Builders of stacking lines for cleanroom wall panels need a large palletizing robot arm, delivered with its own stand and a gripper. They build it into their lines and later fit heavier tools of their own. It takes panels one at a time off a conveyor and stacks them face on face on pallets, two shifts a day, indoors among metal and mineral dust. Some panels arrive leaning over one long edge. Each panel has a groove 10 mm wide and 20 mm deep at mid-thickness along both long edges, and nothing may be wedged under the stack. A separate 400 V cabinet supplies power.

The maker casts and machines heavy machine parts. It has no metal moulds for castings, and one crane bay for assembly.

| Need | Target or limit |
|---|---|
| Yearly volume | 400 |
| Payload, tool included | 700 kg, centre of mass up to 0.4 m beyond the tool face |
| Tool tilt under that load | up to 30° from face-down |
| Pick-up | conveyor 1.0 m high, 2.5 m from the slewing axis |
| Stack | centred 2.0 m out, from a 150 mm pallet to 1.5 m high |
| Panels | 400–1,200 mm wide, up to 2,700 long, 62 thick, 100 kg |
| Slewing | at least ±160°, 70°/s |
| Turning the tool about its own axis | at least 140°/s |
| Loss of power | neither arm nor panel may drop |
| Tool face | ISO 9409-1-200-6-M16 |
| Whole set, without cabinet | up to 4,600 kg |
| Floor fixing | within 1.6 m square, on concrete |
| Moving the arm off its stand | fork tines 150 × 70 mm at 900 mm centres |
| Sealing | IP54; IP67 at the tool end |

## Design

**What 700 kg asks of each joint**

The load weighs 6.87 kN. If the wrist bends 300 mm behind the tool face, the centre of mass hangs up to 0.7 m from that bend. At 30° of tilt this makes 6.87 × 0.7 × sin 30° = 2.4 kN m on the wrist.

A four-axis palletizer with levelling links would be simpler, but it can't tilt its tool. The leaning panels therefore settle on six axes.

The gripper comes out about 400 deep. The wrist centre must then go down to about 0.9 m above the floor for the first panel and up to 2.2 m for the last. I put the shoulder between them, at 1,860: a 920 pedestal and 940 of robot. It stands 410 ahead of the slewing axis. A lower arm of 1,120 and a forearm of 1,285, whose axis lies 250 above the elbow, reach 2,832 from the slewing axis. At 2.0 m out, the lowest panel needs the lower arm about 77° forward, and it can go to 90°.

**Keeping weight off the elbow**

The forearm's drive could sit at the elbow. Reducer and motor weigh about 190 kg, which would add 190 × 9.81 × 1.12 = 2.1 kN m at the shoulder with the arm level. I put it at the shoulder instead, opposite the lower arm's drive. It turns a crank, and a link 730 from the pivots carries the motion to the forearm's tail. The forearm then keeps its slope while the lower arm swings. The price is a parallelogram that must not fold flat, so buffers stop it just past −60° and +70°.

The crank also carries an iron counterweight of about 160 kg, which nearly balances forearm and wrist. With the wrist centre level with the elbow, 1,309 away, and the tool tilted outward, its drive holds 6.87 × (1.309 + 0.35) = 11.4 kN m.

The lower arm is harder. I allow 800 kg at the elbow for the arm's own parts, so it asks (700 + 800) × 9.81 × 1.12 = 16.5 kN m when level. A counterweight at 0.6 m that takes 10 kN m off would weigh 1.7 t and break the mass limit. Two spring cans do it instead, hung between the elbow and pins 225 above the shoulder. Two nested springs in each can pull 3.2 kN upright and 22.6 kN with the arm level, on a lever of 221 mm: 2 × 22.6 × 0.221 = 10 kN m. The worst pose is then near 57°, with about 8.6 kN m left.

Both shoulder drives are alike. A 50 N m motor, a 24:32 spur pair and a 248:1 cycloidal reducer give 50 × 331 × 0.8 = 13.2 kN m, which the reducer limits to 12.5. Slewing has the same motor at 224:1, for 8.8 kN m rated and 17.5 peak. Its reducer also carries the robot. The load alone tilts it with 6.87 × 3.18 = 22 kN m; the bearings allow 44, and the rest is for the arm and for braking.

A plain stop would still allow ±160°, but it would leave a gap in the full turn. Instead a lug on the turret pushes a loose dog along a curved slot, so slewing runs ±180° and meets steel 3° later.

**A wrist driven from behind the elbow**

Three wrist motors at the wrist would add 68 × 9.81 × 1.285 = 0.86 kN m to the forearm's drive. Behind the elbow they act as counterweight. Spur pairs bring them onto three concentric shafts through the forearm. The outer tube rolls the wrist, the middle one bends it through bevel gears, and the inner shaft turns the flange through bevels and a pair of side gears. Roll and bend are rated 3.4 kN m, the flange 1.7. The long inner shaft has a bronze bush at mid-span against whirling.

**Holding a panel without anything under it**

Suction cups would let go if the air failed. I carry each panel on two aluminium ledges, 6 thick, which enter the grooves 18 deep until the jaw bars close on the panel's edges. Open, they pass a 1,200 panel by 17 a side. The jaws run on 25 mm shafts and are moved by Tr20×4 screws. These have a lead angle of 4°, so they should hold without power. A belt joins the two screws, so one motor moves both jaws evenly.

**Making 400 a year**

Sand casting suits the hollow links at this number, and its patterns are within the maker's means. It asks for draft (1.2° on most faces), 4 mm of stock on machined faces, and openings through which the cores can be held and cleaned; cables use several of these.

- **Iron castings:** base, turret, lower arm, crank and wrist are ductile iron. The lower arm's wall is 16. The link's buffer bends it to an estimated 320 MPa at the −60° stop. GJS-600 yields at 360, which is too near, since forearm and load would fall if the link broke. It is therefore austempered GJS-900-8, which yields at 550 in this thickness and leaves 550 / 320 = 1.7. Its bearing seats are bored after the treatment.
- **Forearm:** cast A356 aluminium with a 20 wall. Iron of the same wall would weigh 2.7 times as much.
- **Counterweight:** 205 thick, so it is sawn from continuously cast bar.
- **Pins and shafts:** 42CrMo4, turned or ground.
- **Gears:** case-hardened 16MnCr5, ground or lapped.
- **Pedestal:** welded plate, its top faced after welding. Twenty M20 anchors stand on a 1,280 square. The full 44 kN m gives 44 / 1.28 / 6 = 5.7 kN on each anchor of a side.
- **Gripper frame:** sawn aluminium profile with milled slides.

Motors, reducers, bearings, seals, lead screws and connectors are bought.

**Cables and building order**

The harness enters a panel on the base, makes a slack loop and rises through a 98 mm pipe in the slewing axis. Half a turn spreads over 1.3 m of cable, or 140° a metre. The wrist's leads climb inside the lower arm and loop round the elbow. A plugged spiral cord crosses the wrist.

Pedestal, base and slewing reducer come first, then the turret. Lower arm and crank hang between its cheeks before the two reducers close them in. Forearm, link, shafts and wrist follow. The spring cans go on next, near upright, where they pull least; two jack screws in each lid set the pin distance, and serve again for removal. Gear rooms have grease inlets and outlets.

**Check against the brief**

- **Volume, 400:** sand patterns and general machining suit it; no metal moulds for castings. Whether the one crane bay can assemble about 8 sets a week isn't shown; the hours for each set must be worked out.
- **Payload and 30° tilt:** met at the rated torques for the lower arm, 8.6 of 12.5 kN m, and the wrist, 2.4 of 3.4. For the forearm's drive it isn't shown yet: 11.4 of 12.5 takes forearm and wrist as fully balanced. With the wrist straight and level, 700 kg must stay within 0.49 m of the bend axis.
- **Pick-up and stack:** met for flat panels, with a reach of about 2.83 m at conveyor height. One lean is missed by about 30 mm: a panel tilted 30° with its top face away from the robot puts the wrist centre at 2.5 + 0.71 × sin 30° = 2.86 m. Before release the forearm must grow by 40 mm, to reach 2.87 m; that adds 6.87 × 0.04 = 0.3 kN m to its drive, which then holds 11.7 of 12.5. The wrist's own weight moves out too, so with so little to spare the counterweight's balance must be summed from the model, its size corrected to suit, and the result checked on the first robot: with the forearm level and nothing on the tool face, the drive may hold no more than 12.5 − 11.7 = 0.8 kN m. With the wrist straight, the 0.49 m above then shrinks to 12.5 / 6.87 − 1.35 = 0.47 m. With the lower arm near upright, the long jaws can strike it and the spring cans as the flange turns. A longer forearm shifts the angles at which they do, so the controller's limits must be worked out with it. The model doesn't yet have the longer forearm.
- **Panels:** met. The jaw faces close to 135 mm apart, and the jaws are 2,800 long.
- **Slewing:** met, ±180° and 80°/s. **Tool turning:** met, 160°/s.
- **Loss of power:** met for the arm. The brakes hold 70 × 331 = 23 kN m at the shoulder against 11.4, and 30 × 240 = 7.2 at the wrist against 2.4. For the panel, the jaw screws' self-holding is to be tested; if they creep, the grip motor needs a brake, which isn't in the model yet.
- **Tool face:** met, with six M16 threads on a 200 circle, a 125 pilot and a hole for a 12 dowel.
- **Mass:** 2,800 + 1,150 + 200 = 4,150 kg, estimated; to be weighed.
- **Floor fixing:** met, 1.4 m square.
- **Fork tines:** the pockets are 164 × 84 inside and 900 apart, so the size is met. Balance on the forks is to be tested.
- **IP54, IP67 and two-shift life:** to be tested.

Some thin places stay open. The roll and bend reducers are compact for 3.4 kN m, so their supplier must confirm the life. The springs keep only about 35 mm from solid with the arm level. For the outer one, hot-coiled, EN 13906-1 asks for 0.02 × 10 × 220 = 44 mm, and twice that under cycling, so the springs must be redrawn with more room between their coils at the same pull. The first castings of turret, lower arm and tilting housing need ultrasound where thick sections may hide voids.

design.py (build123d, millimetres) builds the pieces and their assembly, and ends with product, the parts list, where each made piece names the folder of its shop programs. Its other words: bodies: what moves as one, the first standing still; joins: how the copies of a body hold; joints: a tree, each at 0 in the pose drawn; stops: copies that meet at the end of a range; loops: pins that close a linkage; couples: gears, screws, belts and cables; followers: pushed along until they touch; springs: their two ends; cables: drawn only; order: each copy with the way it comes from, and how far; show: about six seconds of the product at work; stands: false if it is held, hung or bolted down; mounted: what a wall, door or bench holds; pushed: stays until it is moved on; yearly: how many are made in a year; spec: the ratings, loads, sizes and flows of such a product; drives: what moves each axis; tools: tool points with their payload; tolerances: datums, sizes and fits that matter, by piece. Part 1 of 6:

FILE: design.py
"""Six-axis parallel-link robot for 700 kg, on its pedestal, with a clamp gripper for wall panels.

Every link is drawn about its own joint: x to the rear, y to the robot's right, z up.
Round pieces stand on their own z axis.
"""
import math
from bisect import bisect
from functools import cache
from itertools import accumulate
from typing import NamedTuple

from build123d import *


# ---------------------------------------------------------------- how sizes are written

UP, DOWN, LEFT, RIGHT, FRONT, REAR = (0, 0, 1), (0, 0, -1), (0, -1, 0), (0, 1, 0), (-1, 0, 0), (1, 0, 0)
ON_BASE = (Align.CENTER, Align.CENTER, Align.MIN)
CENTRE = [(0, 0)]
PITCH = {3: 0.5, 4: 0.7, 5: 0.8, 6: 1, 8: 1.25, 10: 1.5, 12: 1.75, 16: 2, 20: 2.5, 24: 3, 75: 2}
CLEARANCE = {3: 3.4, 4: 4.5, 5: 5.5, 6: 6.6, 8: 9, 10: 11, 12: 13.5, 16: 17.5, 20: 22}
CAP_HEAD = {3: (5.5, 2.5), 4: (7, 3), 5: (8.5, 4), 6: (10, 5), 8: (13, 6), 10: (16, 8), 12: (18, 10), 16: (24, 14), 20: (30, 17)}
FLAT_HEAD = 2.24  # ISO 10642, times the thread
NUTS, JAM_NUT = {12: (18, 10.8), 16: (24, 14.8), 24: (36, 21.5)}, 12
TIGHT, SNUG = 0.02, 0.012  # a shaft over its bearing or gear, above 20 mm and up to it
PLAY = 0.06  # a spigot under its seat
GAP = 1  # between the fixed and the turning parts of a bought unit, on diameter
# After case-hardening the spur gears' flanks are ground to ISO 1328 grade 5, and the mitres are lapped in pairs; the teeth are drawn as finished
BACKLASH, MITRE_BACKLASH = 0.12, 0.08  # off each gear's teeth
SET_SCREW = 12  # length of the M8 plugs and set screws
DRAFT = 1.2
STOCK = 4  # on cast faces that are machined
CORD, GROOVE_W, GROOVE_H = 3, 4, 2.4  # O-rings and their grooves


def facing(way, x=0, y=0, z=0):
    """A face through (x, y, z) that looks along way."""
    return Plane((x, y, z), x_dir=RIGHT if way[0] else REAR, z_dir=way)


def both_sides(y, x=0, z=0):
    return [facing(LEFT, x, -y, z), facing(RIGHT, x, y, z)]


def polar(radius, angle):
    return radius * math.cos(math.radians(angle)), radius * math.sin(math.radians(angle))


def circle_of(count, diameter, first=0):
    return [polar(diameter / 2, first + 360 * k / count) for k in range(count)]


def corners_of(x, y):
    return [(x, y), (-x, y), (-x, -y), (x, -y)]


class Round(NamedTuple):
    """A turned shape from z = start: its outside and its bore as steps of (diameter, up to z), and the chamfer of its edges."""
    start: float
    outside: list
    inside: list = []
    edge: float = 0.5

    @property
    def end(self):
        return self.outside[-1][1]


class Holes(NamedTuple):
    """Holes that go into a face; tapped ones have a thread of size d to that depth, and a countersink is given by its diameter."""
    plane: Plane
    points: list
    d: float
    depth: float
    tapped: bool = False
    countersink: float = 0


class Seat(NamedTuple):
    """A machined bore that goes into a face, with its lead-in."""
    plane: Plane
    d: float
    depth: float
    lead: float = 1


class Screws(NamedTuple):
    """A set of screws, class 12.9, set with thread-locking compound, which also seals threads that run into a gear room.

    The plane is the joint face and looks toward the heads; grip is what they clamp.
    """
    name: str
    plane: Plane
    points: list
    size: int
    grip: float
    length: int
    countersunk: bool = False

    @property
    def seats(self):
        return self.plane.offset(self.grip)

    @property
    def through(self):
        return Holes(self.seats, self.points, CLEARANCE[self.size], self.grip, countersink=self.countersunk * FLAT_HEAD * self.size)

    @property
    def tapped(self):
        return Holes(self.plane, self.points, self.size, self.length - self.grip + 2 * PITCH[self.size], True)

    def sunk(self, depth):
        return Holes(self.seats.offset(depth), self.points, CAP_HEAD[self.size][0] + 2, depth)

    def places(self, *frames):
        return [frame * self.seats.location * Pos(x, y) for frame in frames for x, y in self.points]

    def copies(self, *sets):
        return [f"{self.name}-{k * len(self.points) + n + 1}" for k in sets or [0] for n in range(len(self.points))]


def on(face, feature):
    """A mating piece's holes or seat, laid on the face that takes that piece."""
    return feature._replace(plane=Plane(face.location * feature.plane.location))


def washer(hole, outside, thickness):
    return Round(0, [(outside, thickness)], [(hole, thickness)], 0)


def double_ended(steps, edge):
    """A turned shape that has the same steps both ways from z = 0."""
    back = [(d, -start) for (d, _), (_, start) in zip(steps[1:], steps)]
    return Round(-steps[-1][1], back[::-1] + steps, edge=edge)


def witness_mark(way, x, y, z):
    """One of two drilled dots that face each other across a joint at its zero; the encoder is mastered by them."""
    return Holes(facing(way, x, y, z), CENTRE, 4, 3)


class Key(NamedTuple):
    """A DIN 6885 parallel key, how deep it sits in its shaft, and on which sides of it. A square-ended one bears over its whole length."""
    width: float
    height: float
    length: float
    sunk: float
    sides: tuple = (REAR,)
    square: bool = False

    @property
    def seat(self):
        """The round-ended pocket that an end mill cuts for it."""
        return self._replace(length=self.length + self.square * self.width, square=False)

    def reach(self, shaft):
        return shaft / 2 + self.height - self.sunk + 0.3


class Spur(NamedTuple):
    """A spur gear: its teeth lie between the two z of face; hub and bore are steps from z = 0."""
    module: float
    teeth: int
    face: tuple
    hub: tuple
    bore: list
    key: Key

    @property
    def blank(self):
        (d, length), (z0, z1) = self.hub, self.face
        steps = [(d, z0), (self.module * (self.teeth + 2), z1), (d, length)]
        return Round(0, steps if length > z1 else steps[:2], self.bore)


class Mitre(NamedTuple):
    """A straight bevel gear of a 1:1 pair, with its cone's apex at z = 0; hub is in steps behind the teeth."""
    module: float
    teeth: int
    width: float
    hub: list
    bore: float
    key: Key

    @property
    def front(self):
        """The z of the face inside the teeth's small ends."""
        pitch = self.module * self.teeth / 2
        return (pitch + 1.5 * self.module / math.sqrt(2)) * (1 - self.width / (pitch * math.sqrt(2)))


class Bar(NamedTuple):
    """A length of square aluminium extrusion along z."""
    size: float
    start: float
    end: float
    holes: list
    mitres: tuple = (0, 0)


class Bearing(NamedTuple):
    name: str
    bore: float
    outside: float
    width: float
    grams: int

    @property
    def seat(self):
        """The housing's bore, N7."""
        return self.outside - (TIGHT if self.bore > 20 else SNUG)


class Spring(NamedTuple):
    """A compression spring with closed and ground ends."""
    outside: float
    wire: float
    coils: float
    free: float


class Connector(NamedTuple):
    """A Han B bulkhead housing and its hood, by the distance between its screws."""
    size: int
    span: float
    inserts: str

    @property
    def cutout(self):
        return 35, self.span - 18

    @property
    def points(self):
        return corners_of(16, self.span / 2)


class Motor(NamedTuple):
    """An AC servo motor with its flange face at z = 0 and its shaft toward -z."""
    square: float
    flange: float
    body: float
    length: float
    spigot: float
    shaft: float
    shaft_length: float
    rotor: float
    cap: float
    screws: Screws


# ---------------------------------------------------------------- axes

PEDESTAL_H = 920
SHOULDER_X, SHOULDER_Z = -410, 940
LOWER_ARM = 1120
ELBOW_RISE = 250
FOREARM_L = 1285
FLANGE_L = 300
CRANK_L = 730
LINK_Y = -90
J1, J2, J3, J4, J5, J6 = 118, 10, -14, 0, -76, -2
FOLD = (-60, 70)  # the parallelogram keeps J2 + J3 between these, and at +70 the wrist centre reaches 2832; each range below is stated alone
RANGES = {"J1": (-180, 180), "J2": (-64, 90), "J3": (-130, 30), "J4": (-360, 360), "J5": (-122, 122), "J6": (-360, 360)}

# ---------------------------------------------------------------- bought units

MAIN_MOTOR = Motor(174, 20, 315, 375, 114.3, 35, 63, 100, 170, Screws("Main motor screw", Plane.XY, circle_of(4, 200, 45), 12, 20, 40))
WRIST_MOTOR = Motor(140, 14, 296, 342, 110, 32, 55, 78, 106, Screws("Wrist motor screw", Plane.XY, circle_of(4, 165, 45), 10, 14, 30))
MOTOR_NOSE = 6  # spigot and shaft collar
SOCKET_H, PLUG_RISE, PLUG_REACH, HOOD_L = 18, 40, 40, 84
POWER_SOCKET, ENCODER_SOCKET = 40, 18  # threads of the motors' receptacles
MOTOR_KEY, INPUT_KEY = Key(10, 8, 45, 5), Key(10, 8, 28, 5)
TUBE_KEY, SHAFT_KEY = Key(8, 5, 16, 3, (REAR, FRONT), True), Key(6, 6, 16, 3.5, (REAR, FRONT), True)  # in pairs, the low form on the thin tubes
PINION_WASHER = washer(10.5, 40, 4)  # stands 1 clear of the shaft's end, so that the screw draws the pinion against the collar
PINION_SCREWS = Screws("Pinion screw", Plane.XY, CENTRE, 10, PINION_WASHER.end + 1, 25)

CENTRE_BEARING = Bearing("ball bearing 61828", 140, 175, 18, 850)
HUB_BEARING = Bearing("sealed spherical roller bearing 23024-2RS", 120, 180, 46, 4200)
ELBOW_BEARING = Bearing("tapered roller bearing 32016", 80, 125, 29, 1270)
LINK_BEARING = Bearing("tapered roller bearing 32008", 40, 68, 19, 280)
BALANCER_BEARING = Bearing("sealed spherical roller bearing BS2-2208-2RS", 40, 80, 28, 570)
TUBE_BEARING = Bearing("ball bearing 6013 C3", 65, 100, 18, 440)
NECK_BEARING = Bearing("ball bearing 6309-2RS", 45, 100, 25, 840)
SHAFT_BEARING = Bearing("ball bearing 61804-2RS C3", 20, 32, 7, 18)
NEEDLE_BEARING = Bearing("needle roller bearing NKI 20/16", 20, 32, 16, 49)
GEAR_BEARING = Bearing("ball bearing 6009-2RS C4", 45, 75, 16, 250)
TILT_BEARING = Bearing("ball bearing 16014", 70, 110, 13, 440)
CROSS_BEARING = Bearing("double-row ball bearing 3004-2RS", 20, 42, 16, 90)
SCREW_BEARING = Bearing("angular contact bearing 7002-2RS", 15, 32, 9, 30)

CLAMPS = {"Base": (84, 70), "Harness": (48, 118), "Arm": (48, 45), "Lead": (20, 45)}  # the harness's clamps: bore, and its height over the seat
CLAMP_STUD, CLAMP_THREAD, HARNESS_Y = 12, Holes(Plane.XY, CENTRE, 8, 15, True), 45

# ---------------------------------------------------------------- pedestal and base

FLOOR_PLATE, PLATE_T = 1400, 40
PEDESTAL_W, PEDESTAL_WALL, WELD_LAND = 1000, 15, 8
PEDESTAL_STOCK = 5  # milled off the top after welding, which leaves the robot's seat flat within 0.2
ANCHOR_SQUARE, ANCHORS_A_SIDE, ANCHOR_HOLE = 1280, 5, 22
ANCHORS = [tuple(Vector(ANCHOR_SQUARE * (k / ANCHORS_A_SIDE - 0.5), -ANCHOR_SQUARE / 2).rotate(Axis.Z, turn))[:2]
           for turn in (0, 90, 180, 270) for k in range(ANCHORS_A_SIDE)]
WALL_L, WALL_H = PEDESTAL_W - 2 * WELD_LAND - PEDESTAL_WALL, PEDESTAL_H - 2 * PLATE_T
ANCHOR_HOLES = Holes(facing(UP, z=PLATE_T), ANCHORS, ANCHOR_HOLE, PLATE_T)
PEDESTAL_OPENING, PEDESTAL_VENT = 800, Holes(Plane.XY, CENTRE, 20, PLATE_T)

BASE_W, BASE_FLANGE, BASE_H, BASE_RELIEF = 820, 42, 180, 6
BASE_FOOT, BASE_FEET = (100, 240), corners_of(355, 255)
BASE_CONE = [(0, BASE_RELIEF), (338, BASE_RELIEF), (335, 50), (262, 150), (255, BASE_H), (0, BASE_H)]
BASE_HOLLOW = [(0, -40), (312, -40), (316, BASE_RELIEF), (312, 42), (240, 140), (52, 140), (50, 230), (0, 230)]
BASE_RIBS, BASE_RIB_T = (-15, 15, 55, 90, 125, 165, 195), 26
EYEBOLTS = Holes(facing(UP, z=58), corners_of(355, 340), 24, 41, True)
EARTH_HOLES = Holes(facing(UP, z=BASE_FLANGE), [(380, 0), (-380, 0)], 8, BASE_FLANGE - BASE_RELIEF, True)
EARTH_SCREWS = Screws("Earth screw", EARTH_HOLES.plane, EARTH_HOLES.points[:1], 8, 2, 12)
LUG_L, LUG_D = 34, 9
BOX_W, BOX_H, BOX_Y, BOX_WALL = 580, 174, -470, 18
PANEL = facing(LEFT, y=BOX_Y, z=(BOX_H + BASE_RELIEF) / 2)
PANEL_W, PANEL_H, PANEL_T = 574, 164, 4
BASE_SCREWS = Screws("Base screw", Plane.XY, corners_of(365, 260) + corners_of(365, 190), 20, 40, 70)
BASE_SPOTS = BASE_SCREWS.sunk(BASE_FLANGE - BASE_SCREWS.grip)
BASE_DOWELS, BASE_DOWEL = [(355, 225), (-355, -225)], (16, 60)
BASE_DOWEL_HOLES, PEDESTAL_DOWEL_HOLES = (Holes(facing(UP, z=z), BASE_DOWELS, BASE_DOWEL[0], depth) for z, depth in ((BASE_FLANGE, BASE_FLANGE), (0, PLATE_T)))
PANEL_SCREWS = Screws("Panel screw", Plane.XY, corners_of(260, 75) + corners_of(90, 75), 6, PANEL_T, 16)
# Each of the three cables has its own size of connector, and a rib keys it, so that none fits the wrong socket or the wrong way round.
MAIN_POWER, WRIST_POWER = Connector(24, 130, "10 x 70 A and 12 x 10 A"), Connector(16, 103, "9 x 40 A and 12 x 10 A")
SIGNALS = Connector(10, 83, "51 x 10 A")
SOCKETS = [(-232, 6), (-165, 6), (-98, -10), (135, -18), (205, -18)]  # motor power twice, encoders, and two unwired spares
CONNECTORS = [MAIN_POWER, WRIST_POWER] + 3 * [SIGNALS]
SOCKET_SCREWS = Screws("Socket screw", Plane.XY, [(x + u, y + v) for (x, y), kind in zip(SOCKETS, CONNECTORS) for u, v in kind.points], 4, 4, 8)
AIR_PORTS, AIR_THREAD = [(135, 50), (205, 50)], 24
BATTERY_AT, BATTERY_BOX = (10, 0), (84, 84, 72)
BATTERY_SCREWS = Screws("Battery box screw", Plane.XY, [(50, 0), (-50, 0)], 4, 8, 12)
PANEL_THREADS = [on(facing(UP, z=PANEL_T), SOCKET_SCREWS.tapped), on(facing(UP, *BATTERY_AT, PANEL_T), BATTERY_SCREWS.tapped)]
CELL, CELLS = (34, 61.5), corners_of(19, 19)  # IEC R20
BOARD, BOARD_FACE = (80, 56, 1.6), facing(DOWN, z=-BATTERY_BOX[2] - 8)
BOARD_PLUG_X = 28
BOARD_SCREWS = Screws("Board screw", Plane.XY, corners_of(35, 23), 3, BOARD[2], 8)

# ---------------------------------------------------------------- J1: hollow cycloidal reducer on the base's top face

J1_PILOT, J1_SPIGOT, J1_CASE_D, J1_RATIO = 200, 450, 530, 56
TABLE_Z, TABLE_TOP, TABLE_R = 300, 395, 375
J1_FACE = facing(UP, z=BASE_H)
J1_CARRIER = Round(-6, [(J1_PILOT - PLAY, 0), (400, 20), (430, 110), (400, 145)], [(116, 60), (150 + GAP, 145)])
J1_CASE = Round(10, [(J1_CASE_D, TABLE_Z - BASE_H), (J1_SPIGOT - PLAY, 145)], [(400 + GAP, 19.5), (430 + GAP, 110.5), (400 + GAP, 145)], 1)
J1_INPUT = Round(60.5, [(150, 150), (CENTRE_BEARING.bore + TIGHT, 204)], [(116, 204)])
J1_CARRIER_SCREWS = Screws("J1 carrier screw", Plane.XY, circle_of(16, 330), 16, 125, 150)
J1_CASE_SCREWS = Screws("J1 case screw", facing(UP, z=TABLE_Z - BASE_H),
                        [polar(245, a) for a in range(0, 360, 15) if a not in (30, 45, 60, 120, 240)], 16, 92, 120)
TABLE_SPOTS = on(J1_FACE, J1_CASE_SCREWS.sunk(3))
J1_RING, BASE_RING, PIPE_RING = 457, 376, 120  # the gear room is sealed at the table, under the carrier and under the pipe's flange
J1_DRAIN = Holes(facing(REAR, J1_CASE_D / 2, 0, 26), CENTRE, 8, 51, True)
PIPE = Round(-12, [(110 - PLAY, 0), (170, 7), (110, 262)], [(98, 262)], 1)
PIPE_SEAT = Seat(J1_FACE, J1_PILOT, 20)
PIPE_FACE = J1_FACE.offset(-PIPE_SEAT.depth)
PIPE_PILOT = Seat(PIPE_FACE, 110, 20)
PIPE_BUSH = Round(-25, [(PIPE.inside[0][0], 0), (108, 6)], [(90, 6)], 1.5)  # in each end, so that the leads never touch steel
BASE_CLAMP = Plane((-70, -130, 140), x_dir=RIGHT, z_dir=DOWN)
PIPE_SCREWS = Screws("Pipe screw", Plane.XY, circle_of(4, 145, 45), 6, 7, 16)
PIPE_SEAL = (110, 140, 12)
CENTRE_GEAR, CENTRE_GEAR_Z = Spur(3, 96, (2, 32), (154, 36), [(140, 36)], INPUT_KEY), 330
J1_PINION = Spur(3, 24, (90, 124), (55, 124), [(35, 58), (44, 124)], MOTOR_KEY)
J1_MOTOR_ANGLE = 45
J1_MOTOR_FACE = Plane(Rot(0, 0, J1_MOTOR_ANGLE) * Pos(CENTRE_GEAR.module * (CENTRE_GEAR.teeth + J1_PINION.teeth) / 2, 0, 460))
CHAMBER_TOP = 368

# ---------------------------------------------------------------- turret

CHEEK_R, CHEEK_IN, CHEEK_WEB, CHEEK_OUT, CHEEK_FACE, CHEEK_BORE = 296, 225, 278, 312, 320, 450
CHEEK = [(SHOULDER_X, SHOULDER_Z, CHEEK_R), (-270, 452, 130), (215, 367, 45), (-40, 620, 215)]
TABLE = [(0, TABLE_Z), (272, TABLE_Z), (280, 308), (TABLE_R, 314), (TABLE_R, 398), (270, 420), (0, 420)]
TABLE_POCKET = [(268, 290), (350, 290), (346, 368), (268, 368)]
TURRET_GAP = [(-700, 660, 30), (-510, 598, -20), (-312, TABLE_TOP + 40, 40), (390, TABLE_TOP + 30, 30), (380, 640, 30), (-230, 1250, 30), (-720, 1240, 30)]
CHEEKS = both_sides(CHEEK_FACE, SHOULDER_X, SHOULDER_Z)
CHEEK_SEAT = Seat(Plane.XY, CHEEK_BORE, 14)
CHEEK_RING = [(0, 0), (268, 0), (268, -42), (262, CHEEK_IN - CHEEK_FACE), (0, CHEEK_IN - CHEEK_FACE)]
CHEEK_CORE = [(0, 40), (220, 40), (221, -CHEEK_SEAT.depth), (229, -CHEEK_SEAT.depth), (230, -100), (0, -100)]
GUARD_H, GUARD_T, GUARD_NOTCH = 540, 22, 200
STOP_LUG, STOP_LUG_Z, STOP_LUG_W = [(-352, 262, 8), (-288, 262, 8), (-288, 370, 8), (-352, 370, 8)], 258, 50
STOP_PLATE = (200, 48, 8)
STOP_PLATE_SCREWS = Screws("Stop plate screw", facing(DOWN, -320, 0, STOP_LUG_Z), [(-18, 0), (18, 0)], 8, STOP_PLATE[2], 20)
# The turret's lug pushes a dog round a curved slot on the base, and so meets its stop 3 degrees past either end of J1's whole turn
DOG_FACE, DOG_GUIDE, DOG_RADIUS, DOG_SWING = facing(UP, 0, -322, BASE_H), (270, 104, 40), 325, 12
STOP_DOG = Round(0, [(84, 14), (50, 120)], edge=2)
DOG_SLOTS = [(d + 0.2, min(z + 0.2, DOG_GUIDE[2])) for d, z in STOP_DOG.outside]
DOG_SCREWS = Screws("Dog guide screw", Plane.XY, corners_of(115, 34), 16, DOG_GUIDE[2], 60)
BUFFER_FACE = Plane(Pos(-553, 0, 618) * Rot(0, -40, 0))
BUFFER, PAD_BUFFER = (70, 60), (36, 16)
BUFFER_THREAD = Holes(Plane.XY, CENTRE, 10, 18, True)
# Polyurethane buffers catch an overrun within a degree: of J2 to the rear, of J3 upward, and of the parallelogram either way
STOP_BUFFER, OVERRUN = (60, 20), 1
J2_STOP, J3_STOP = facing(REAR, -440, 158, 620), facing(UP, 272, -92, 418)
# The centre bearing's outer ring floats, 1 off its floor, so that the turret slides down over it
TURRET_SEATS = [Seat(facing(DOWN, z=TABLE_Z), J1_SPIGOT, 28), Seat(facing(DOWN, z=CHAMBER_TOP), CENTRE_BEARING.outside + PLAY, 17),
                Seat(facing(DOWN, z=385), 162, 2, 0), Seat(facing(DOWN, z=387), PIPE_SEAL[1], PIPE_SEAL[2])]
J1_MOTOR_SEAT = Seat(J1_MOTOR_FACE, MAIN_MOTOR.spigot, 12)
J1_PINION_ROOM = [(0, 10), (53, 10), (53, -J1_MOTOR_SEAT.depth), (72, -J1_MOTOR_SEAT.depth), (72, -105), (0, -105)]
CABLE_PORT, CHEEK_PORT = (-225, 650), (52, 76, 12)  # the motors' leads go through with their plugs on
CHEEK_PORTS = both_sides(CHEEK_OUT, *CABLE_PORT)
GROMMET_LIP, CHEEK_GROMMET = 5, (30, 24)  # depth and bore
PORT_PLATES, PORT_PLATE = both_sides(CHEEK_OUT, CABLE_PORT[0], 594), (36, 22, 4)
PORT_PLATE_SCREWS = Screws("Port plate screw", Plane.XY, [(-9, 0), (9, 0)], 6, PORT_PLATE[2], 16)
FRONT_WINDOW_AT, FRONT_WINDOW = Plane(Pos(-445, 0, 476) * Rot(0, -125, 0)), (60, 110, 10)
CHEEK_PAD, COVER_PAD, COVER_PAD_SIZE = (-115, 750), (-300, 603), (80, 84, 10)
CHEEK_PAD_HOLES = [Holes(face, [(0, 25), (0, -25)], 8, CHEEK_FACE - CHEEK_WEB, True) for face in both_sides(CHEEK_FACE, *CHEEK_PAD)]
COVER_PAD_HOLES = [Holes(face, corners_of(26, 28), 6, 12, True) for face in both_sides(CHEEK_FACE - 2, *COVER_PAD)]
CHEEK_HOLES = [Holes(face, [(x, 0) for x in (-60, -20, 20, 60)], 8, CHEEK_OUT - CHEEK_WEB, True) for face in both_sides(CHEEK_OUT, 50, 640)]  # for service equipment
TABLE_FLAT = 372  # lands to stand on the mill
TABLE_HOLES = Holes(facing(UP, z=TABLE_TOP), [polar(305, a) for a in (5, -25, 55, -55, 136, -136, 155, -155)], 8, 30)  # drains
J1_GREASE = Holes(facing(UP, z=TABLE_TOP), [(-130, 110), (-130, -110)], 8, TABLE_TOP - CHAMBER_TOP, True)
TURRET_CLAMP = facing(UP, -140, 0, TABLE_TOP)
TURRET_THREADS = [*(on(face, BUFFER_THREAD) for face in (BUFFER_FACE, J2_STOP, J3_STOP)), on(TURRET_CLAMP, CLAMP_THREAD)]

FORK_TUBE, FORK_L, FORK_X, FORK_Z = (180, 100, 8), 765, -115, 490
FORK_BRACKET, FORK_BRACKETS_X, FORK_SCREW_Z = (100, 150, 40), (-415, -85), 572
FORK_SCREWS = Screws("Fork pocket screw", Plane.XY, [(-26, 0), (26, 0)], 16, FORK_BRACKET[2], 65)
FORK_PADS = [face for x in FORK_BRACKETS_X for face in both_sides(CHEEK_FACE, x, FORK_SCREW_Z)]
FORK_PANELS, FORK_PANEL = both_sides(CHEEK_OUT + 5, -75, 581), (176, 100, 10)

# ---------------------------------------------------------------- J2 and J3, from the cheek's face outward

HUB_R, HUB_FACE, HUB_BORE, SHOULDER_RATIO = 232, 215, 370, 248
CASE_FACE = HUB_FACE - CHEEK_FACE
SHOULDER_CARRIER = Round(-178, [(300, -165), (330, -39.5), (350 - PLAY, 0)], [(45 + GAP, 0)])
SHOULDER_CASE = Round(-185, [(HUB_BORE - PLAY, CASE_FACE), (440, -70), (376, -40)], [(0, -178.5), (300 + GAP, -165.5), (330 + GAP, -40)], 1)
SHOULDER_INPUT = Round(-178, [(45, 6), (35 + TIGHT, 42)])
SHOULDER_CASE_SCREWS = Screws("Shoulder case screw", Plane.XY, circle_of(20, 410, 9), 16, 35, 60)
SHOULDER_CARRIER_SCREWS = Screws("Shoulder carrier screw", Plane.XY,
                                 [polar(r, group + a) for group in (60, 180, 300) for r, row in ((156, range(-20, 21, 10)), (134, (-10, 0, 10))) for a in row], 12, 44, 65)
RING_SCREWS = Screws("Ring screw", Plane.XY, [p for p in circle_of(24, 490, 7.5) if abs(p[0]) > 50], 16, 24, 50)
RING_HOLES = Holes(Plane.XY, RING_SCREWS.points, RING_SCREWS.size - PITCH[RING_SCREWS.size], CHEEK_FACE - CHEEK_IN)  # the tap drill runs through the cheek
RING_SPOTS, CARRIER_SPOTS = RING_SCREWS.sunk(1), SHOULDER_CARRIER_SCREWS.sunk(1)
CASE_RING, CARRIER_RING = 376, 335
SHOULDER_GEAR = Spur(3, 32, (4, 34), (55, 36), [(35, 36)], INPUT_KEY)
SHOULDER_PINION = Spur(3, 24, (32, 66), (55, 66), [(35, 58), (44, 66)], MOTOR_KEY)
MOTOR_OFFSET = SHOULDER_GEAR.module * (SHOULDER_GEAR.teeth + SHOULDER_PINION.teeth) / 2
SHOULDER_PLATE_D, SHOULDER_PLATE_T, SHOULDER_DISC_D, SHOULDER_DISC_H = 540, 25, 372, 45
SHOULDER_SPIGOT, SHOULDER_SPIGOT_H = CHEEK_BORE - PLAY, 8
SHOULDER_MOTOR_FACE = facing(UP, MOTOR_OFFSET, 0, 80)
ANCHOR_RISE, ANCHOR_BOSS_H = 225, 58
SHOULDER_MOTOR_SEAT = Seat(SHOULDER_MOTOR_FACE, MAIN_MOTOR.spigot, 18)
SHOULDER_PINION_ROOM = [(0, 30), (52, 30), (53, -SHOULDER_MOTOR_SEAT.depth), (74, -SHOULDER_MOTOR_SEAT.depth), (76, -80), (75, -110), (0, -110)]
CARRIER_SEAT = Seat(facing(DOWN, z=-SHOULDER_SPIGOT_H), 350, SHOULDER_SPIGOT_H)
ANCHOR_SEATS = [Seat(facing(UP, 0, y, ANCHOR_BOSS_H), 50, 46) for y in (ANCHOR_RISE, -ANCHOR_RISE)]
SHOULDER_GREASE = Holes(facing(UP, z=SHOULDER_DISC_H), [(-28, 104), (-28, -104)], 8, SHOULDER_DISC_H - 6, True)
SHOULDER_BOSSES = Holes(facing(UP, z=SHOULDER_PLATE_T + 10), [polar(212, a) for a in (150, 195, 210)], 8, 15, True)  # threads for lifting the plate
SHOULDER_RIM_HOLES = Holes(facing(UP, z=SHOULDER_PLATE_T), [polar(250, a) for a in (180, 195, 210)], 8, SHOULDER_PLATE_T, True)  # for forcing it off

# ---------------------------------------------------------------- lower arm; rows are (z, front, rear, half width, fullness)

ARM_ROWS = [(20, -200, 200, 208, 6), (130, -246, 178, 210, 6), (230, -262, 122, 212, 6), (340, -270, 78, 212, 5.5), (480, -277, 54, 212, 5),
            (650, -283, 46, 212, 5), (800, -264, 54, 212, 5), (950, -204, 72, 212, 5.5), (1050, -138, 84, 212, 6), (1125, -86, 86, 212, 6)]
ARM_WALL = 16
EAR_R, EAR_IN, EAR_FACE = 108, 163, 220
ARM_FORK = [(-300, 940, 40), (-73, 860, -40), (71, 700, 30), (150, 1230, 30), (-200, 1240, 30)]
ARM_SCOOP, SCOOP_R = Plane(Pos(-288, 0, 545) * Rot(0, 19, 0)), 130
CRANK_ROOM = [(0, 0, 251), (90, 355, 30)]
ARM_WINDOW_Z, ARM_OUTLET_X = 460, -70  # cable ways
EARS = both_sides(EAR_FACE, 0, LOWER_ARM)
ARM_HUB, CRANK_HUB = facing(RIGHT, y=HUB_FACE), facing(LEFT, y=-HUB_FACE)
HUB_SEAT = Seat(Plane.XY, HUB_BORE, 82)
# The pull of link and balancers closes through the bearing between the hubs. It aligns itself, and props the cheeks apart between collar and seat
TRUNNION_COLLAR, TRUNNION_CORE = 8, 76
TRUNNION = Round(0, [(132, TRUNNION_COLLAR), (HUB_BEARING.bore - PLAY, TRUNNION_COLLAR + HUB_BEARING.width)], edge=1)
ARM_DOG_HOLES = Holes(facing(LEFT, y=-212), [polar(388, a) for a in range(98, 128, 3)], 8, 31, True)
ARM_HOLES = [Holes(face, [(0, 200), (0, 0), (0, -200)], 8, 24, True) for face in both_sides(212, -50, 520)]  # for the fixture
ARM_BEAK, ARM_BEAK_W = [(-287, 220, 10), (-230, 150, 10), (-254, 330, 10)], 80  # lands on the turret's front buffer
BEAK_CORE_AT = (18, 0, 3)  # the core follows the beak's outline, set back by one wall
ARM_LUG = [(5, -340, 15), (45, -335, 15), (84, -195, 10), (0, -210, 10)]  # as it stands against its buffer
ARM_LUG_AT, ARM_LUG_W = Plane(Rot(0, RANGES["J2"][0] - OVERRUN, 0) * facing(LEFT, y=J2_STOP.origin.Y).location), STOP_BUFFER[0]
ARM_CLAMP = Plane(Pos(82, HARNESS_Y, 345) * Rot(0, 75, 0))
EAR_CLAMP = Plane((-85, EAR_IN, 945), x_dir=UP, z_dir=LEFT)
ARM_THREADS = [on(face, CLAMP_THREAD) for face in (ARM_CLAMP, EAR_CLAMP)]

# ---------------------------------------------------------------- crank, counterweight and link

CRANK_W, CRANK_RECESS = 170, 24
CRANK_OUTLINE = [(60, -10, 200), (715, -296, -200), (805, -50, 50), (945, -95, -90), (945, 8, 9), (945, 196, 9), (830, 165, 40), (570, 400, -300), (350, 300, -195)]
CRANK_POCKET = [(270, -140, 20), (605, -78, 16), (605, 62, 16), (285, 62, 20)]
FORK_GAP, FORK_W = 72, 130
LINK_BAR, LINK_EYE = (84, 58), (112, 66)
LINK_POCKET = [(160, -168, 8), (690, -290, -216), (795, -45, 34), (945, -95, -112), (1010, 70, 20), (1000, 240, 20), (-95, 250, 12), (0, 0, -196)]
# A cored relief in the hub, with a pad behind it, clears the link over the whole stroke of the tail's buffer
BUFFER_SWING, RELIEF_W, RELIEF_L, RELIEF_Z, RELIEF_WALL = 2.5, LINK_BAR[1] + 6, 340, 700, 18
WEIGHT_X, WEIGHT_W = 950, 500
WEIGHT_AT = facing(UP, WEIGHT_X, LINK_Y)  # its bolts and groove lie in the link's plane, its middle in the robot's
WEIGHT_L, WEIGHT_H, WEIGHT_EDGE = 250, 205, 10  # too thick for sand: sawn from cast bar
WEIGHT_CROWN, WEIGHT_CORNER = 650, 20
LINK_STOP_Z = 460  # up the link, at the far end of the groove
LINK_STOP = Plane(Pos(CRANK_L - WEIGHT_X, 0, 0) * Rot(0, OVERRUN - FOLD[0], 0)
                  * facing(FRONT, LINK_BAR[0] / 2 + STOP_BUFFER[1], 0, LINK_STOP_Z).location)  # the floor of the link's groove
LIFTING_HOLES = [Holes(facing(side, 70, -LINK_Y, z), [(0, 200), (0, -200)], 9, 105) for side, z in ((DOWN, 0), (UP, WEIGHT_H))]  # for the fixture
FIXTURE_HOLES = [Holes(facing(side, x, -LINK_Y, 110), [(225, 0), (-225, 0)], 9, 107) for side, x in ((FRONT, 0), (REAR, 212))]
WEIGHT_SCREWS = Screws("Counterweight screw", facing(REAR), [(y, z) for y in (-60, 60) for z in (45, 160)], 16, 100, 130)
WEIGHT_SINKS = WEIGHT_SCREWS.sunk(WEIGHT_L - WEIGHT_SCREWS.grip)
WEIGHT_HOLES = Holes(facing(LEFT, y=-LINK_Y - WEIGHT_W / 2), [(35, 60), (110, 60), (110, 165)], 12, 24, True)
CRANK_HOLES = [Holes(facing(side, y=LINK_Y + side[1] * (CRANK_W / 2 - CRANK_RECESS)), [(x, -side[1] * z) for x, z in ((285, -110), (295, 40), (590, -45))], 9, (CRANK_W - FORK_GAP) / 2 - CRANK_RECESS)
               for side in (LEFT, RIGHT)]  # for slinging
PAD_THREADS = [on(Plane(Pos(922, LINK_Y, 205) * Rot(-side * DRAFT, 0, 0) * Pos(0, 58 * side)), BUFFER_THREAD) for side in (1, -1)]
CRANK_BEARING_SEAT = Seat(facing(RIGHT, y=LINK_Y + CRANK_W / 2), HUB_BEARING.seat, TRUNNION.end + LINK_Y + CRANK_W / 2)
CRANK_BOSS_D, CRANK_BOSS_H = 250, 74  # inside the hub, round that seat
CRANK_PIN_FACE, TAIL_PIN_FACE = facing(LEFT, CRANK_L, LINK_Y - FORK_W / 2), facing(RIGHT, CRANK_L, LINK_Y + FORK_W / 2)
PIN_RECESS = Seat(CRANK_PIN_FACE.offset((CRANK_W - FORK_W) / 2), 150, (CRANK_W - FORK_W) / 2)
CAP_RECESS = Seat(facing(RIGHT, CRANK_L, LINK_Y + CRANK_W / 2), 64, PIN_RECESS.depth)
PIN_BORE = Seat(Plane.XY, 50, FORK_W)
LINK_SEATS = [Seat(face, LINK_BEARING.seat, 27) for z in (0, LOWER_ARM) for face in both_sides(LINK_EYE[1] / 2, 0, z)]
LINK_CORE = 58
LINK_HOLES = Holes(facing(LEFT, y=-LINK_BAR[1] / 2), [(0, 240), (0, LOWER_ARM - 240)], 8, LINK_BAR[1], True)  # for lifting eyes
LINK_PIN = Round(-108, [(LINK_BEARING.bore + TIGHT, -40), (PIN_BORE.d - PLAY, 0), (120, 14)], edge=1)
LINK_CAP = Round(0, [(PIN_BORE.d - PLAY / 2, 42)], [(LINK_BEARING.bore + TIGHT + PLAY / 2, 20), (11, 31), (18, 42)])
LINK_CAP_FACE = facing(DOWN, z=-90)  # the cap clamps cone, spacer and cone against the pin's shoulder
LINK_SPACER = Round(-71, [(48, -68), (55, -62), (48, -59)], [(LINK_BEARING.bore + 0.1, -59)], 1)  # ground to the length that gives the pair its preload
LINK_CAP_SCREWS = Screws("Link cap screw", facing(DOWN, z=LINK_PIN.start), CENTRE, 10, 13, 30)
LINK_PIN_SCREWS = Screws("Link pin screw", Plane.XY, circle_of(4, 92, 45), 8, 5, 20)
LINK_PIN_SINKS = LINK_PIN_SCREWS.sunk(9)
LINK_SEAL = (50, 68, 7)

# ---------------------------------------------------------------- balancers, from the elbow axis down; they are closed in a press

BALANCER_Y, CAN_D, CAN_WALL, CAN_TOP, CAN_BOTTOM, CAN_LID = 420, 260, 15, -125, -735, 20
EYE_T, LUG_W, LUG_TOP, EYE_W, EYE_NECK = 50, 130, 70, 108, 95
EYE_SEATS = [Seat(facing(UP, z=EYE_T / 2), BALANCER_BEARING.seat, 39), Seat(facing(UP, z=-BALANCER_BEARING.width / 2), 70, 11, 0)]
CIRCLIP_Z = EYE_T / 2 - EYE_SEATS[0].depth + BALANCER_BEARING.width
CIRCLIP, CIRCLIP_GROOVE = Round(0, [(83.5, 2.5)], [(72, 2.5)], 0), Seat(facing(DOWN, z=CIRCLIP_Z), 83.5, 2.65, 0)  # DIN 472
EYE_THREAD = Holes(facing(RIGHT, y=EYE_NECK), CENTRE, 24, 36, True)
# The springs are wound against each other, shot-peened and greased; together they give 3.2 kN upright and 22.6 kN with the arm level
OUTER_SPRING, INNER_SPRING = Spring(220, 25, 10, 625), Spring(160, 18, 13.5, 600)
OUTER_PILOT, INNER_PILOT = (spring.outside - 2 * spring.wire - 2 for spring in (OUTER_SPRING, INNER_SPRING))  # steps that centre both ends of each spring
OUTER_SEAT, SEAT_STEP, PILOT_H = 4, 8, 16
CAN_END = Round(-OUTER_SEAT - SEAT_STEP - PILOT_H, [(INNER_PILOT, -OUTER_SEAT - SEAT_STEP), (OUTER_PILOT, -OUTER_SEAT), (CAN_D - 2 * CAN_WALL - 1, 0), (CAN_D, 25)], [(65, 25)], 1)
LINER_T, LINER_WRAP = 2, 358  # a rolled acetal sheet, shut in by lid and end, keeps spring and plate off the can's wall
# The lid's spigot backs a single-bevel weld through the can's whole wall; the weld that fills the bevel is left off
LID_SPIGOT, LID_BEVEL = CAN_D / 2 - CAN_WALL - 1, CAN_WALL - 2
LID_PROFILE = [(LID_SPIGOT, -8), (LID_SPIGOT, 0), (CAN_D / 2 - LID_BEVEL, 0), (CAN_D / 2, LID_BEVEL), (CAN_D / 2, CAN_LID - 1), (CAN_D / 2 - 1, CAN_LID)]
LINER_L = CAN_TOP + LID_PROFILE[0][1] - CAN_BOTTOM - OUTER_SEAT - 0.2
CAN_FACE = facing(DOWN, z=CAN_BOTTOM)
CAN_SCREWS = Screws("Can screw", Plane.XY, circle_of(12, CAN_D - CAN_WALL), 8, 25, 40)
CAN_GREASE = Holes(facing(UP, z=CAN_END.end), circle_of(2, 106), 8, CAN_END.end - CAN_END.start, True)  # for the springs
# Two screws in the lid push the spring plate, and so set the eyes to the pins' distance for fitting and drawing off; in service they are backed off and locked
CAN_JACKS = Holes(facing(UP, z=CAN_LID), circle_of(2, 184), 12, CAN_LID - LID_PROFILE[0][1], True)
JACK_L, JACK_PROUD = 40, 14
ROD_D, ROD_L = 45, 591
ROD_PLAY = 0.12  # as ground; the chrome takes 0.02 of it, and pressing the bush in 0.03
ROD_WIPER = (ROD_D, 60, 7)
GUIDE_BUSH = Round(-115, [(65.04, 25), (85, 44)], [(ROD_D, 26), (50, 44 - ROD_WIPER[2]), (ROD_WIPER[1], 44)])  # with a grease room behind its wiper
BUSH_GREASE = Holes(facing(LEFT, 0, -42.5, 31.5), CENTRE, 8, 19, True)
ROD = Round(-30, [(24, -7), (19.5, 0), (ROD_D - ROD_PLAY, ROD_L), (24, ROD_L + 23), (19.5, ROD_L + 30), (24, ROD_L + 70)], edge=2)
ROD_THREADS = [(ROD.start, ROD.outside[0][1]), (ROD.end, ROD.outside[-2][1])]
# The rod is held by its flats while eye and nut are tightened to 300 N m (62 kN) with locking compound.
# A jam nut then locks the nut, and a spring pin, drilled through both, the eye
ROD_FLATS, ROD_FLAT_L = 36, 16
ROD_PIN, ROD_PIN_Z = Round(-EYE_T / 2, [(6, EYE_T / 2)], [(3.6, EYE_T / 2)], 0.3), -21
ROD_PIN_HOLE = Holes(facing(LEFT, 0, -EYE_THREAD.d / 2, ROD_PIN_Z), CENTRE, ROD_PIN.outside[0][0], EYE_THREAD.d)
EYE_PIN_HOLE = Holes(facing(UP, 0, EYE_NECK + ROD_PIN_Z, EYE_T / 2), CENTRE, ROD_PIN_HOLE.d, EYE_T)
NUT_SEAT = -28
PISTON = Round(-60, [(90, -SEAT_STEP - PILOT_H), (INNER_PILOT, -SEAT_STEP), (OUTER_PILOT, 0), (224, 12)], [(24.2, NUT_SEAT), (62, 12)], 1)
# One pin runs through both ears and carries both balancers, so that their moments cancel in it. Its nuts, at 600 N m, clamp sleeves, shims, cones and spacer into one
ELBOW_THREAD = 75
ELBOW_PIN = double_ended([(ELBOW_BEARING.bore - TIGHT, 291), (72, 296), (ELBOW_THREAD, 313), (70, 385), (52, 406), (BALANCER_BEARING.bore + TIGHT, 433)], 1)
ELBOW_NUT = Round(0, [(98, 14)], [(ELBOW_THREAD, 14)])
ELBOW_SHIM = Round(-77, [(100, -76)], [(80.2, -76)], 0)  # DIN 988, picked so that the sleeve meets ear and cone together

ELBOW_SLEEVE = Round(ELBOW_SHIM.end, [(100 - PLAY, 0), (195, 26), (120, 75)], [(ELBOW_BEARING.bore, 75)], 1)
ELBOW_PIN_SCREWS = Screws("Elbow pin screw", Plane.XY, circle_of(8, 160, 22.5), 12, 14, 35)
ELBOW_PIN_SINKS = ELBOW_PIN_SCREWS.sunk(12)
EAR_BORE = Seat(Plane.XY, 100, EAR_FACE - EAR_IN)
ANCHOR_PIN = Round(-44, [(50.04, 0), (100, 14), (52, 28), (BALANCER_BEARING.bore + TIGHT, 55)], edge=1)
ANCHOR_PIN_SCREWS = Screws("Balancer pin screw", Plane.XY, circle_of(6, 76), 8, 5, 20)
ANCHOR_PIN_SINKS = ANCHOR_PIN_SCREWS.sunk(9)
ANCHOR_THREADS = [on(seat.plane, ANCHOR_PIN_SCREWS.tapped) for seat in ANCHOR_SEATS]
BOSS_PLUG = Round(-12, [(50.04, 0), (96, 3)])
PIVOT_CAP = Round(0, [(52, 4), (78, 17)], [(11, 7), (18, 17)])
PIVOT_CAP_SCREWS = Screws("Pivot cap screw", Plane.XY, CENTRE, 10, 8, 25)
ELBOW_PIN_ENDS = [on(facing(side, z=z), PIVOT_CAP_SCREWS.tapped) for side, z in ((DOWN, ELBOW_PIN.start), (UP, ELBOW_PIN.end))]

# ---------------------------------------------------------------- forearm; rows are (x, bottom, top, half width, fullness)

FOREARM_ROWS = [(-880, 120, 380, 130, 2), (-650, 117, 384, 133, 2.1), (-420, 114, 390, 137, 2.3), (-290, 102, 394, 141, 2.6), (-190, 56, 403, 145, 3.1),
                (-100, -28, 418, 147, 3.8), (0, -84, 434, 147, 4.5), (150, -88, 448, 147, 5), (300, -86, 456, 147, 5)]
FOREARM_WALL = 20
NOSE_X, GEAR_CASE_X, BULKHEAD_X, ELBOW_FACE, ELBOW_BOSS = -920, 312, 205, 159, 192
NOSE = [(0, 0), (147, 0), (147, -58), (126, -100), (0, -100)]
NOSE_FACE, GEAR_CASE = facing(FRONT, NOSE_X, 0, ELBOW_RISE), facing(REAR, GEAR_CASE_X, 0, ELBOW_RISE)
BULKHEAD = facing(REAR, BULKHEAD_X, 0, ELBOW_RISE)
TAIL = [(180, -62, 28), (CRANK_L, 0, 66), (660, 45, 32), (335, 100, -30), (272, 135, 20), (180, 120, 28)]
TAIL_FLAT = facing(REAR, 790)  # a land to stand on the mill
TAIL_STOP = facing(DOWN, 400, -64, -85)  # its buffer lands on the slope between the lower arm's ears
TAIL_THREAD = on(TAIL_STOP, BUFFER_THREAD._replace(depth=25))
TAIL_POCKET = [(318, -52, 8), (585, 50, 7), (322, 44, 8)]
TAIL_FORK = [(500, -110, 15), (830, -100, 15), (825, 100, 15), (665, 105, 15), (635, 64, -10), (322, 42, 10), (322, -55, 10), (478, -72, -9)]
TAIL_ROOT = [(175, -58, 10), (274, -52, 10), (274, 85, 10), (175, 85, 10)]  # hollow
WRIST_PLATE = [(195, -55, 25), (195, 55, 25), (55, 195, 25), (0, 0, 223), (-55, 195, 25), (-195, 55, 25), (-195, -55, 25), (-70, -122, 25), (0, 0, 151), (70, -122, 25)]
WRIST_PLATE_T = 20
WRIST_PLATE_SCREWS = Screws("Wrist plate screw", Plane.XY, [(s * y, z) for s in (1, -1) for y, z in ((155, 92), (92, 155), (140, -86), (55, -128))], 10, WRIST_PLATE_T, 40)
DOWELS, DOWEL = [(126, 126), (-126, 126)], (8, 30)
GEAR_CASE_FLANGE = 26
DOWEL_HOLES = Holes(Plane.XY, DOWELS, DOWEL[0], GEAR_CASE_FLANGE)
SIDE_PADS = [((5, 178), (140, 140), 14), ((-100, 182), (50, 104), 24), ((113, 182), (50, 104), 24)]
SIDE_PAD_Y = 154
SIDE_PAD_HOLES = Holes(facing(LEFT, y=-SIDE_PAD_Y), [(5 + x, 178 + z) for x, z in corners_of(55, 55)] + [(x, z) for x in (-100, 113) for z in (155, 209)], 10, 15, True)
ELBOW_ROW = Holes(facing(LEFT, y=-147, z=78), [(x, 0) for x in range(78, 139, 20)], 6, 10, True)
TOP_PADS = [(-845, 412), (-440, 400), (-290, 404), (25, 452), (130, 459), (230, 463)]
TOP_PAD_HOLES = [Holes(facing(UP, x, 0, z), [(0, 30), (0, -30)], 8, 14, True) for x, z in TOP_PADS]
GEAR_CASE_GREASE = Holes(facing(LEFT, 255, -147, 325), CENTRE, 8, 62, True)
GREASE_BRIDGE = (60, 44, 13, (16, -8))  # cast from the rear wall, it carries the grease way across the cable room
NOSE_PAD_Z = 94
FOREARM_HOLES = [Holes(face, [(0, 35), (0, -35), (-14, 0), (18, 0)], 8, 34, True) for face in both_sides(146, -197, 200)]
TOOL_OUTLET, TOOL_THREAD = Holes(facing(RIGHT, -770, 135, ELBOW_RISE), CENTRE, 20, 26, True), 23
TOOL_SOCKET = Round(-20, [(TOOL_OUTLET.d, 0), (28, 3), (TOOL_THREAD, SOCKET_H)])  # M23 receptacle
AIR_OUTLETS = Holes(facing(RIGHT, 0, 148, 180), [(30, 0), (-30, 0)], 16, AIR_THREAD, True)
ELBOW_SIDES = both_sides(ELBOW_FACE)
ELBOW_SEAT, ELBOW_CORE = Seat(Plane.XY, ELBOW_BEARING.outside - 0.12, 45), 108  # tight enough for warm aluminium
# Each bearing lies between two seals; grease comes through the boss, and the old grease lifts the outer seal's outward lip
ELBOW_SEAL, SPACER_SEAL = (100, 125, 12), (90, 115, 12)
SPACER_SEAL_SEAT = Seat(facing(UP, z=-ELBOW_SEAT.depth), SPACER_SEAL[1], SPACER_SEAL[2] + 10, 0)
CONE_Y = ELBOW_FACE - ELBOW_SEAT.depth
ELBOW_SPACER = Round(-CONE_Y, [(SPACER_SEAL[0], CONE_Y)], [(ELBOW_BEARING.bore + 0.1, CONE_Y)], 1)  # ground to the length that gives the pair its preload
ELBOW_GREASE = Holes(facing(DOWN, z=-ELBOW_BOSS / 2), [(0, CONE_Y - 5), (0, 5 - CONE_Y)], 8, 18, True)
ELBOW_WAYS = Holes(ELBOW_GREASE.plane, ELBOW_GREASE.points, 4, 40)
ELBOW_WINDOW_AT, ELBOW_WINDOW = facing(DOWN, -45, 0, 75), (230, 120, 30)  # cable way
NOSE_SEAT = Seat(NOSE_FACE, 220, 46)
BULKHEAD_SEAT = Seat(BULKHEAD, TUBE_BEARING.seat, TUBE_BEARING.width)
# A wall behind the J4 reducer and the bulkhead shut the dry cable room; each has a seal on the J4 tube, with its lip toward the grease
J4_SEAL, TUBE_CORE, NOSE_WALL, BULKHEAD_BOSS = (72, 90, 10), 80, NOSE_FACE.offset(-52), (116, 38)
TUBE_SEAL_SEATS = [Seat(face, J4_SEAL[1], J4_SEAL[2] + 2) for face in (NOSE_WALL, BULKHEAD.offset(-BULKHEAD_SEAT.depth))]
BULKHEAD_HOLES = Holes(BULKHEAD, circle_of(8, 144), 8, 30, True)  # for the fixture's tie rods, and plugged after
NOSE_WALL_HOLES = BULKHEAD_HOLES._replace(plane=NOSE_WALL, depth=FOREARM_WALL)  # in line with them
FOREARM_PORT, FOREARM_PORT_D = (60, 20), 70  # cable way in the rear wall

# ---------------------------------------------------------------- wrist drive: three spur pairs and three shafts, one in the other

J4_GEAR = Spur(3, 72, (18, 38), (78, 38), [(TUBE_BEARING.bore, 22), (GEAR_BEARING.seat, 38)], TUBE_KEY)  # with the seat of the J5 tube's rear bearing
J5_GEAR = Spur(3, 72, (6, 26), (66, 28), [(45, 28)], TUBE_KEY)
J6_GEAR = Spur(3, 72, (6, 26), (40, 28), [(20, 28)], SHAFT_KEY)
J4_GEAR_X, J5_GEAR_X, J6_GEAR_X = BULKHEAD_X, 244, 274
J4_PINION = Spur(3, 24, (81, 105), (52, 105), [(32, 50), (42, 105)], MOTOR_KEY)
J5_PINION = Spur(3, 24, (54, 78), (52, 78), [(32, 50), (42, 78)], MOTOR_KEY)
J6_PINION = Spur(3, 24, (22, 50), (52, 50), [(32, 50)], MOTOR_KEY)
WRIST_CENTRES = J4_GEAR.module * (J4_GEAR.teeth + J4_PINION.teeth) / 2
WRIST_MOTORS_AT = [polar(WRIST_CENTRES, a) for a in (90, 180, 0)]
WRIST_MOTOR_FACES = [facing(UP, *at, WRIST_PLATE_T) for at in WRIST_MOTORS_AT]
WRIST_MOTOR_SEATS = [Seat(face, WRIST_MOTOR.spigot, WRIST_PLATE_T) for face in WRIST_MOTOR_FACES]
LIFTING_EAR = [(-26, 232, -10), (-60, 224, 24), (-95, 206, -10)]
GEAR_CASE_DRAIN = Holes(facing(UP, z=WRIST_PLATE_T), [(0, -105)], 8, WRIST_PLATE_T, True)
WRIST_PLATE_HOLES = [Holes(facing(UP, z=WRIST_PLATE_T), DOWELS, DOWEL[0], WRIST_PLATE_T), GEAR_CASE_DRAIN,
                     *(on(face, WRIST_MOTOR.screws.tapped._replace(depth=WRIST_PLATE_T)) for face in WRIST_MOTOR_FACES)]
TUBE_SHIM, BEVEL_SHIM = washer(45.1, 55, 1), washer(20.1, 26, 0.5)  # behind each bevel gear, picked to set its mesh
TUBE_WASHER, SHAFT_WASHER, BEVEL_WASHER = washer(45.1, 55, 3), washer(20.1, 26, 2), washer(6.4, 28, 3)
LARGE_MITRE = Mitre(4, 21, 13, [(64, 72 - TUBE_SHIM.end)], 45, TUBE_KEY)
SMALL_MITRE = Mitre(4, 15, 12, [(34, 40), (29, 42 - BEVEL_SHIM.end)], 20, SHAFT_KEY)
# The shafts are measured from the wrist centre.
GEAR_BEARING_Z = FOREARM_L + J4_GEAR_X + J4_GEAR.bore[0][1]
J5_SEAL, J6_SEAL = (50, 58, 4), (22, 28, 4)  # between the shafts, they keep each gear room's grease to itself
J4_TUBE = Round(FOREARM_L + NOSE_X, [(TUBE_BEARING.bore - PLAY, FOREARM_L + NOSE_X + 45.5), (J4_SEAL[0] - PLAY, FOREARM_L + BULKHEAD_X - TUBE_BEARING.width), (TUBE_BEARING.bore + TIGHT, GEAR_BEARING_Z - 1)],
                [(J5_SEAL[1], FOREARM_L + NOSE_X + J5_SEAL[2] + 1), (54, GEAR_BEARING_Z - 1)], 0.3)
J5_TUBE = Round(44, [(45 + TIGHT, 100), (J5_SEAL[0] - PLAY, GEAR_BEARING_Z), (45 + TIGHT, 1557)], [(SHAFT_BEARING.seat, 67), (J6_SEAL[1], 1550), (SHAFT_BEARING.seat, 1557)], 0.3)
# A greased bush at mid-span lifts the J6 shaft's whirling speed to 3000 rpm, against 1200 in use.
# It floats in the drawn bore, lines itself up on the shaft, and is bonded there with retaining compound, fed through the tube's wall.
STEADY_BUSH = Round(795, [(J6_SEAL[1] - 0.25, 825)], [(25, 825)], 0.3)
STEADY_FEED = Holes(facing(LEFT, y=-J5_SEAL[0] / 2, z=(STEADY_BUSH.start + STEADY_BUSH.end) / 2), CENTRE, 3, 13)
J6_SHAFT = Round(25, [(20 + SNUG, 67), (J6_SEAL[0], 76), (STEADY_BUSH.inside[0][0] - PLAY, 1541), (J6_SEAL[0], 1550), (20 + SNUG, 1587)], edge=0.3)
J4_KEYS, J5_KEYS, J6_KEYS = (388, 1498), (58, 1543), (33, 1573)
BEVEL_SCREWS = Screws("Bevel screw", facing(DOWN, z=J6_SHAFT.start), CENTRE, 6, J6_SHAFT.start - SMALL_MITRE.front + BEVEL_WASHER.end, 16)

J4_RATIO, J5_RATIO, J6_RATIO = 80, 80, 45
J4_CASE = Round(-40, [(NOSE_SEAT.d - PLAY, 0), (296, 70)], [(180 + GAP, 9.5), (240 + GAP, 70)], 1)
J4_CARRIER = Round(-35, [(180, 10), (240, 72), (NECK_BEARING.outside - PLAY, 80), (90 - PLAY, 90)], [(86 + GAP, 30), (55, 90 - J5_SEAL[2]), (J5_SEAL[1], 90)])  # its last step centres the neck sleeve
J4_INPUT = Round(-45, [(86, 29.5)], [(TUBE_BEARING.bore, 2), (55, 29.5)])
J4_CASE_SCREWS = Screws("J4 case screw", Plane.XY, circle_of(16, 270, 11.25), 10, 58, 80)
J4_GREASE = [Holes(face, CENTRE, 8, 29, True) for face in both_sides(148, z=35)]
J5_CARRIER = Round(-3, [(96 - PLAY, 0), (165, 20), (190, 70), (165, 98)], [(68, 1), (50 + GAP, 80), (0, 98)])
J5_CASE = Round(10, [(220 - PLAY, 60), (270, 80), (196, 92)], [(165 + GAP, 19.5), (190 + GAP, 70.5), (165 + GAP, 92)], 1)
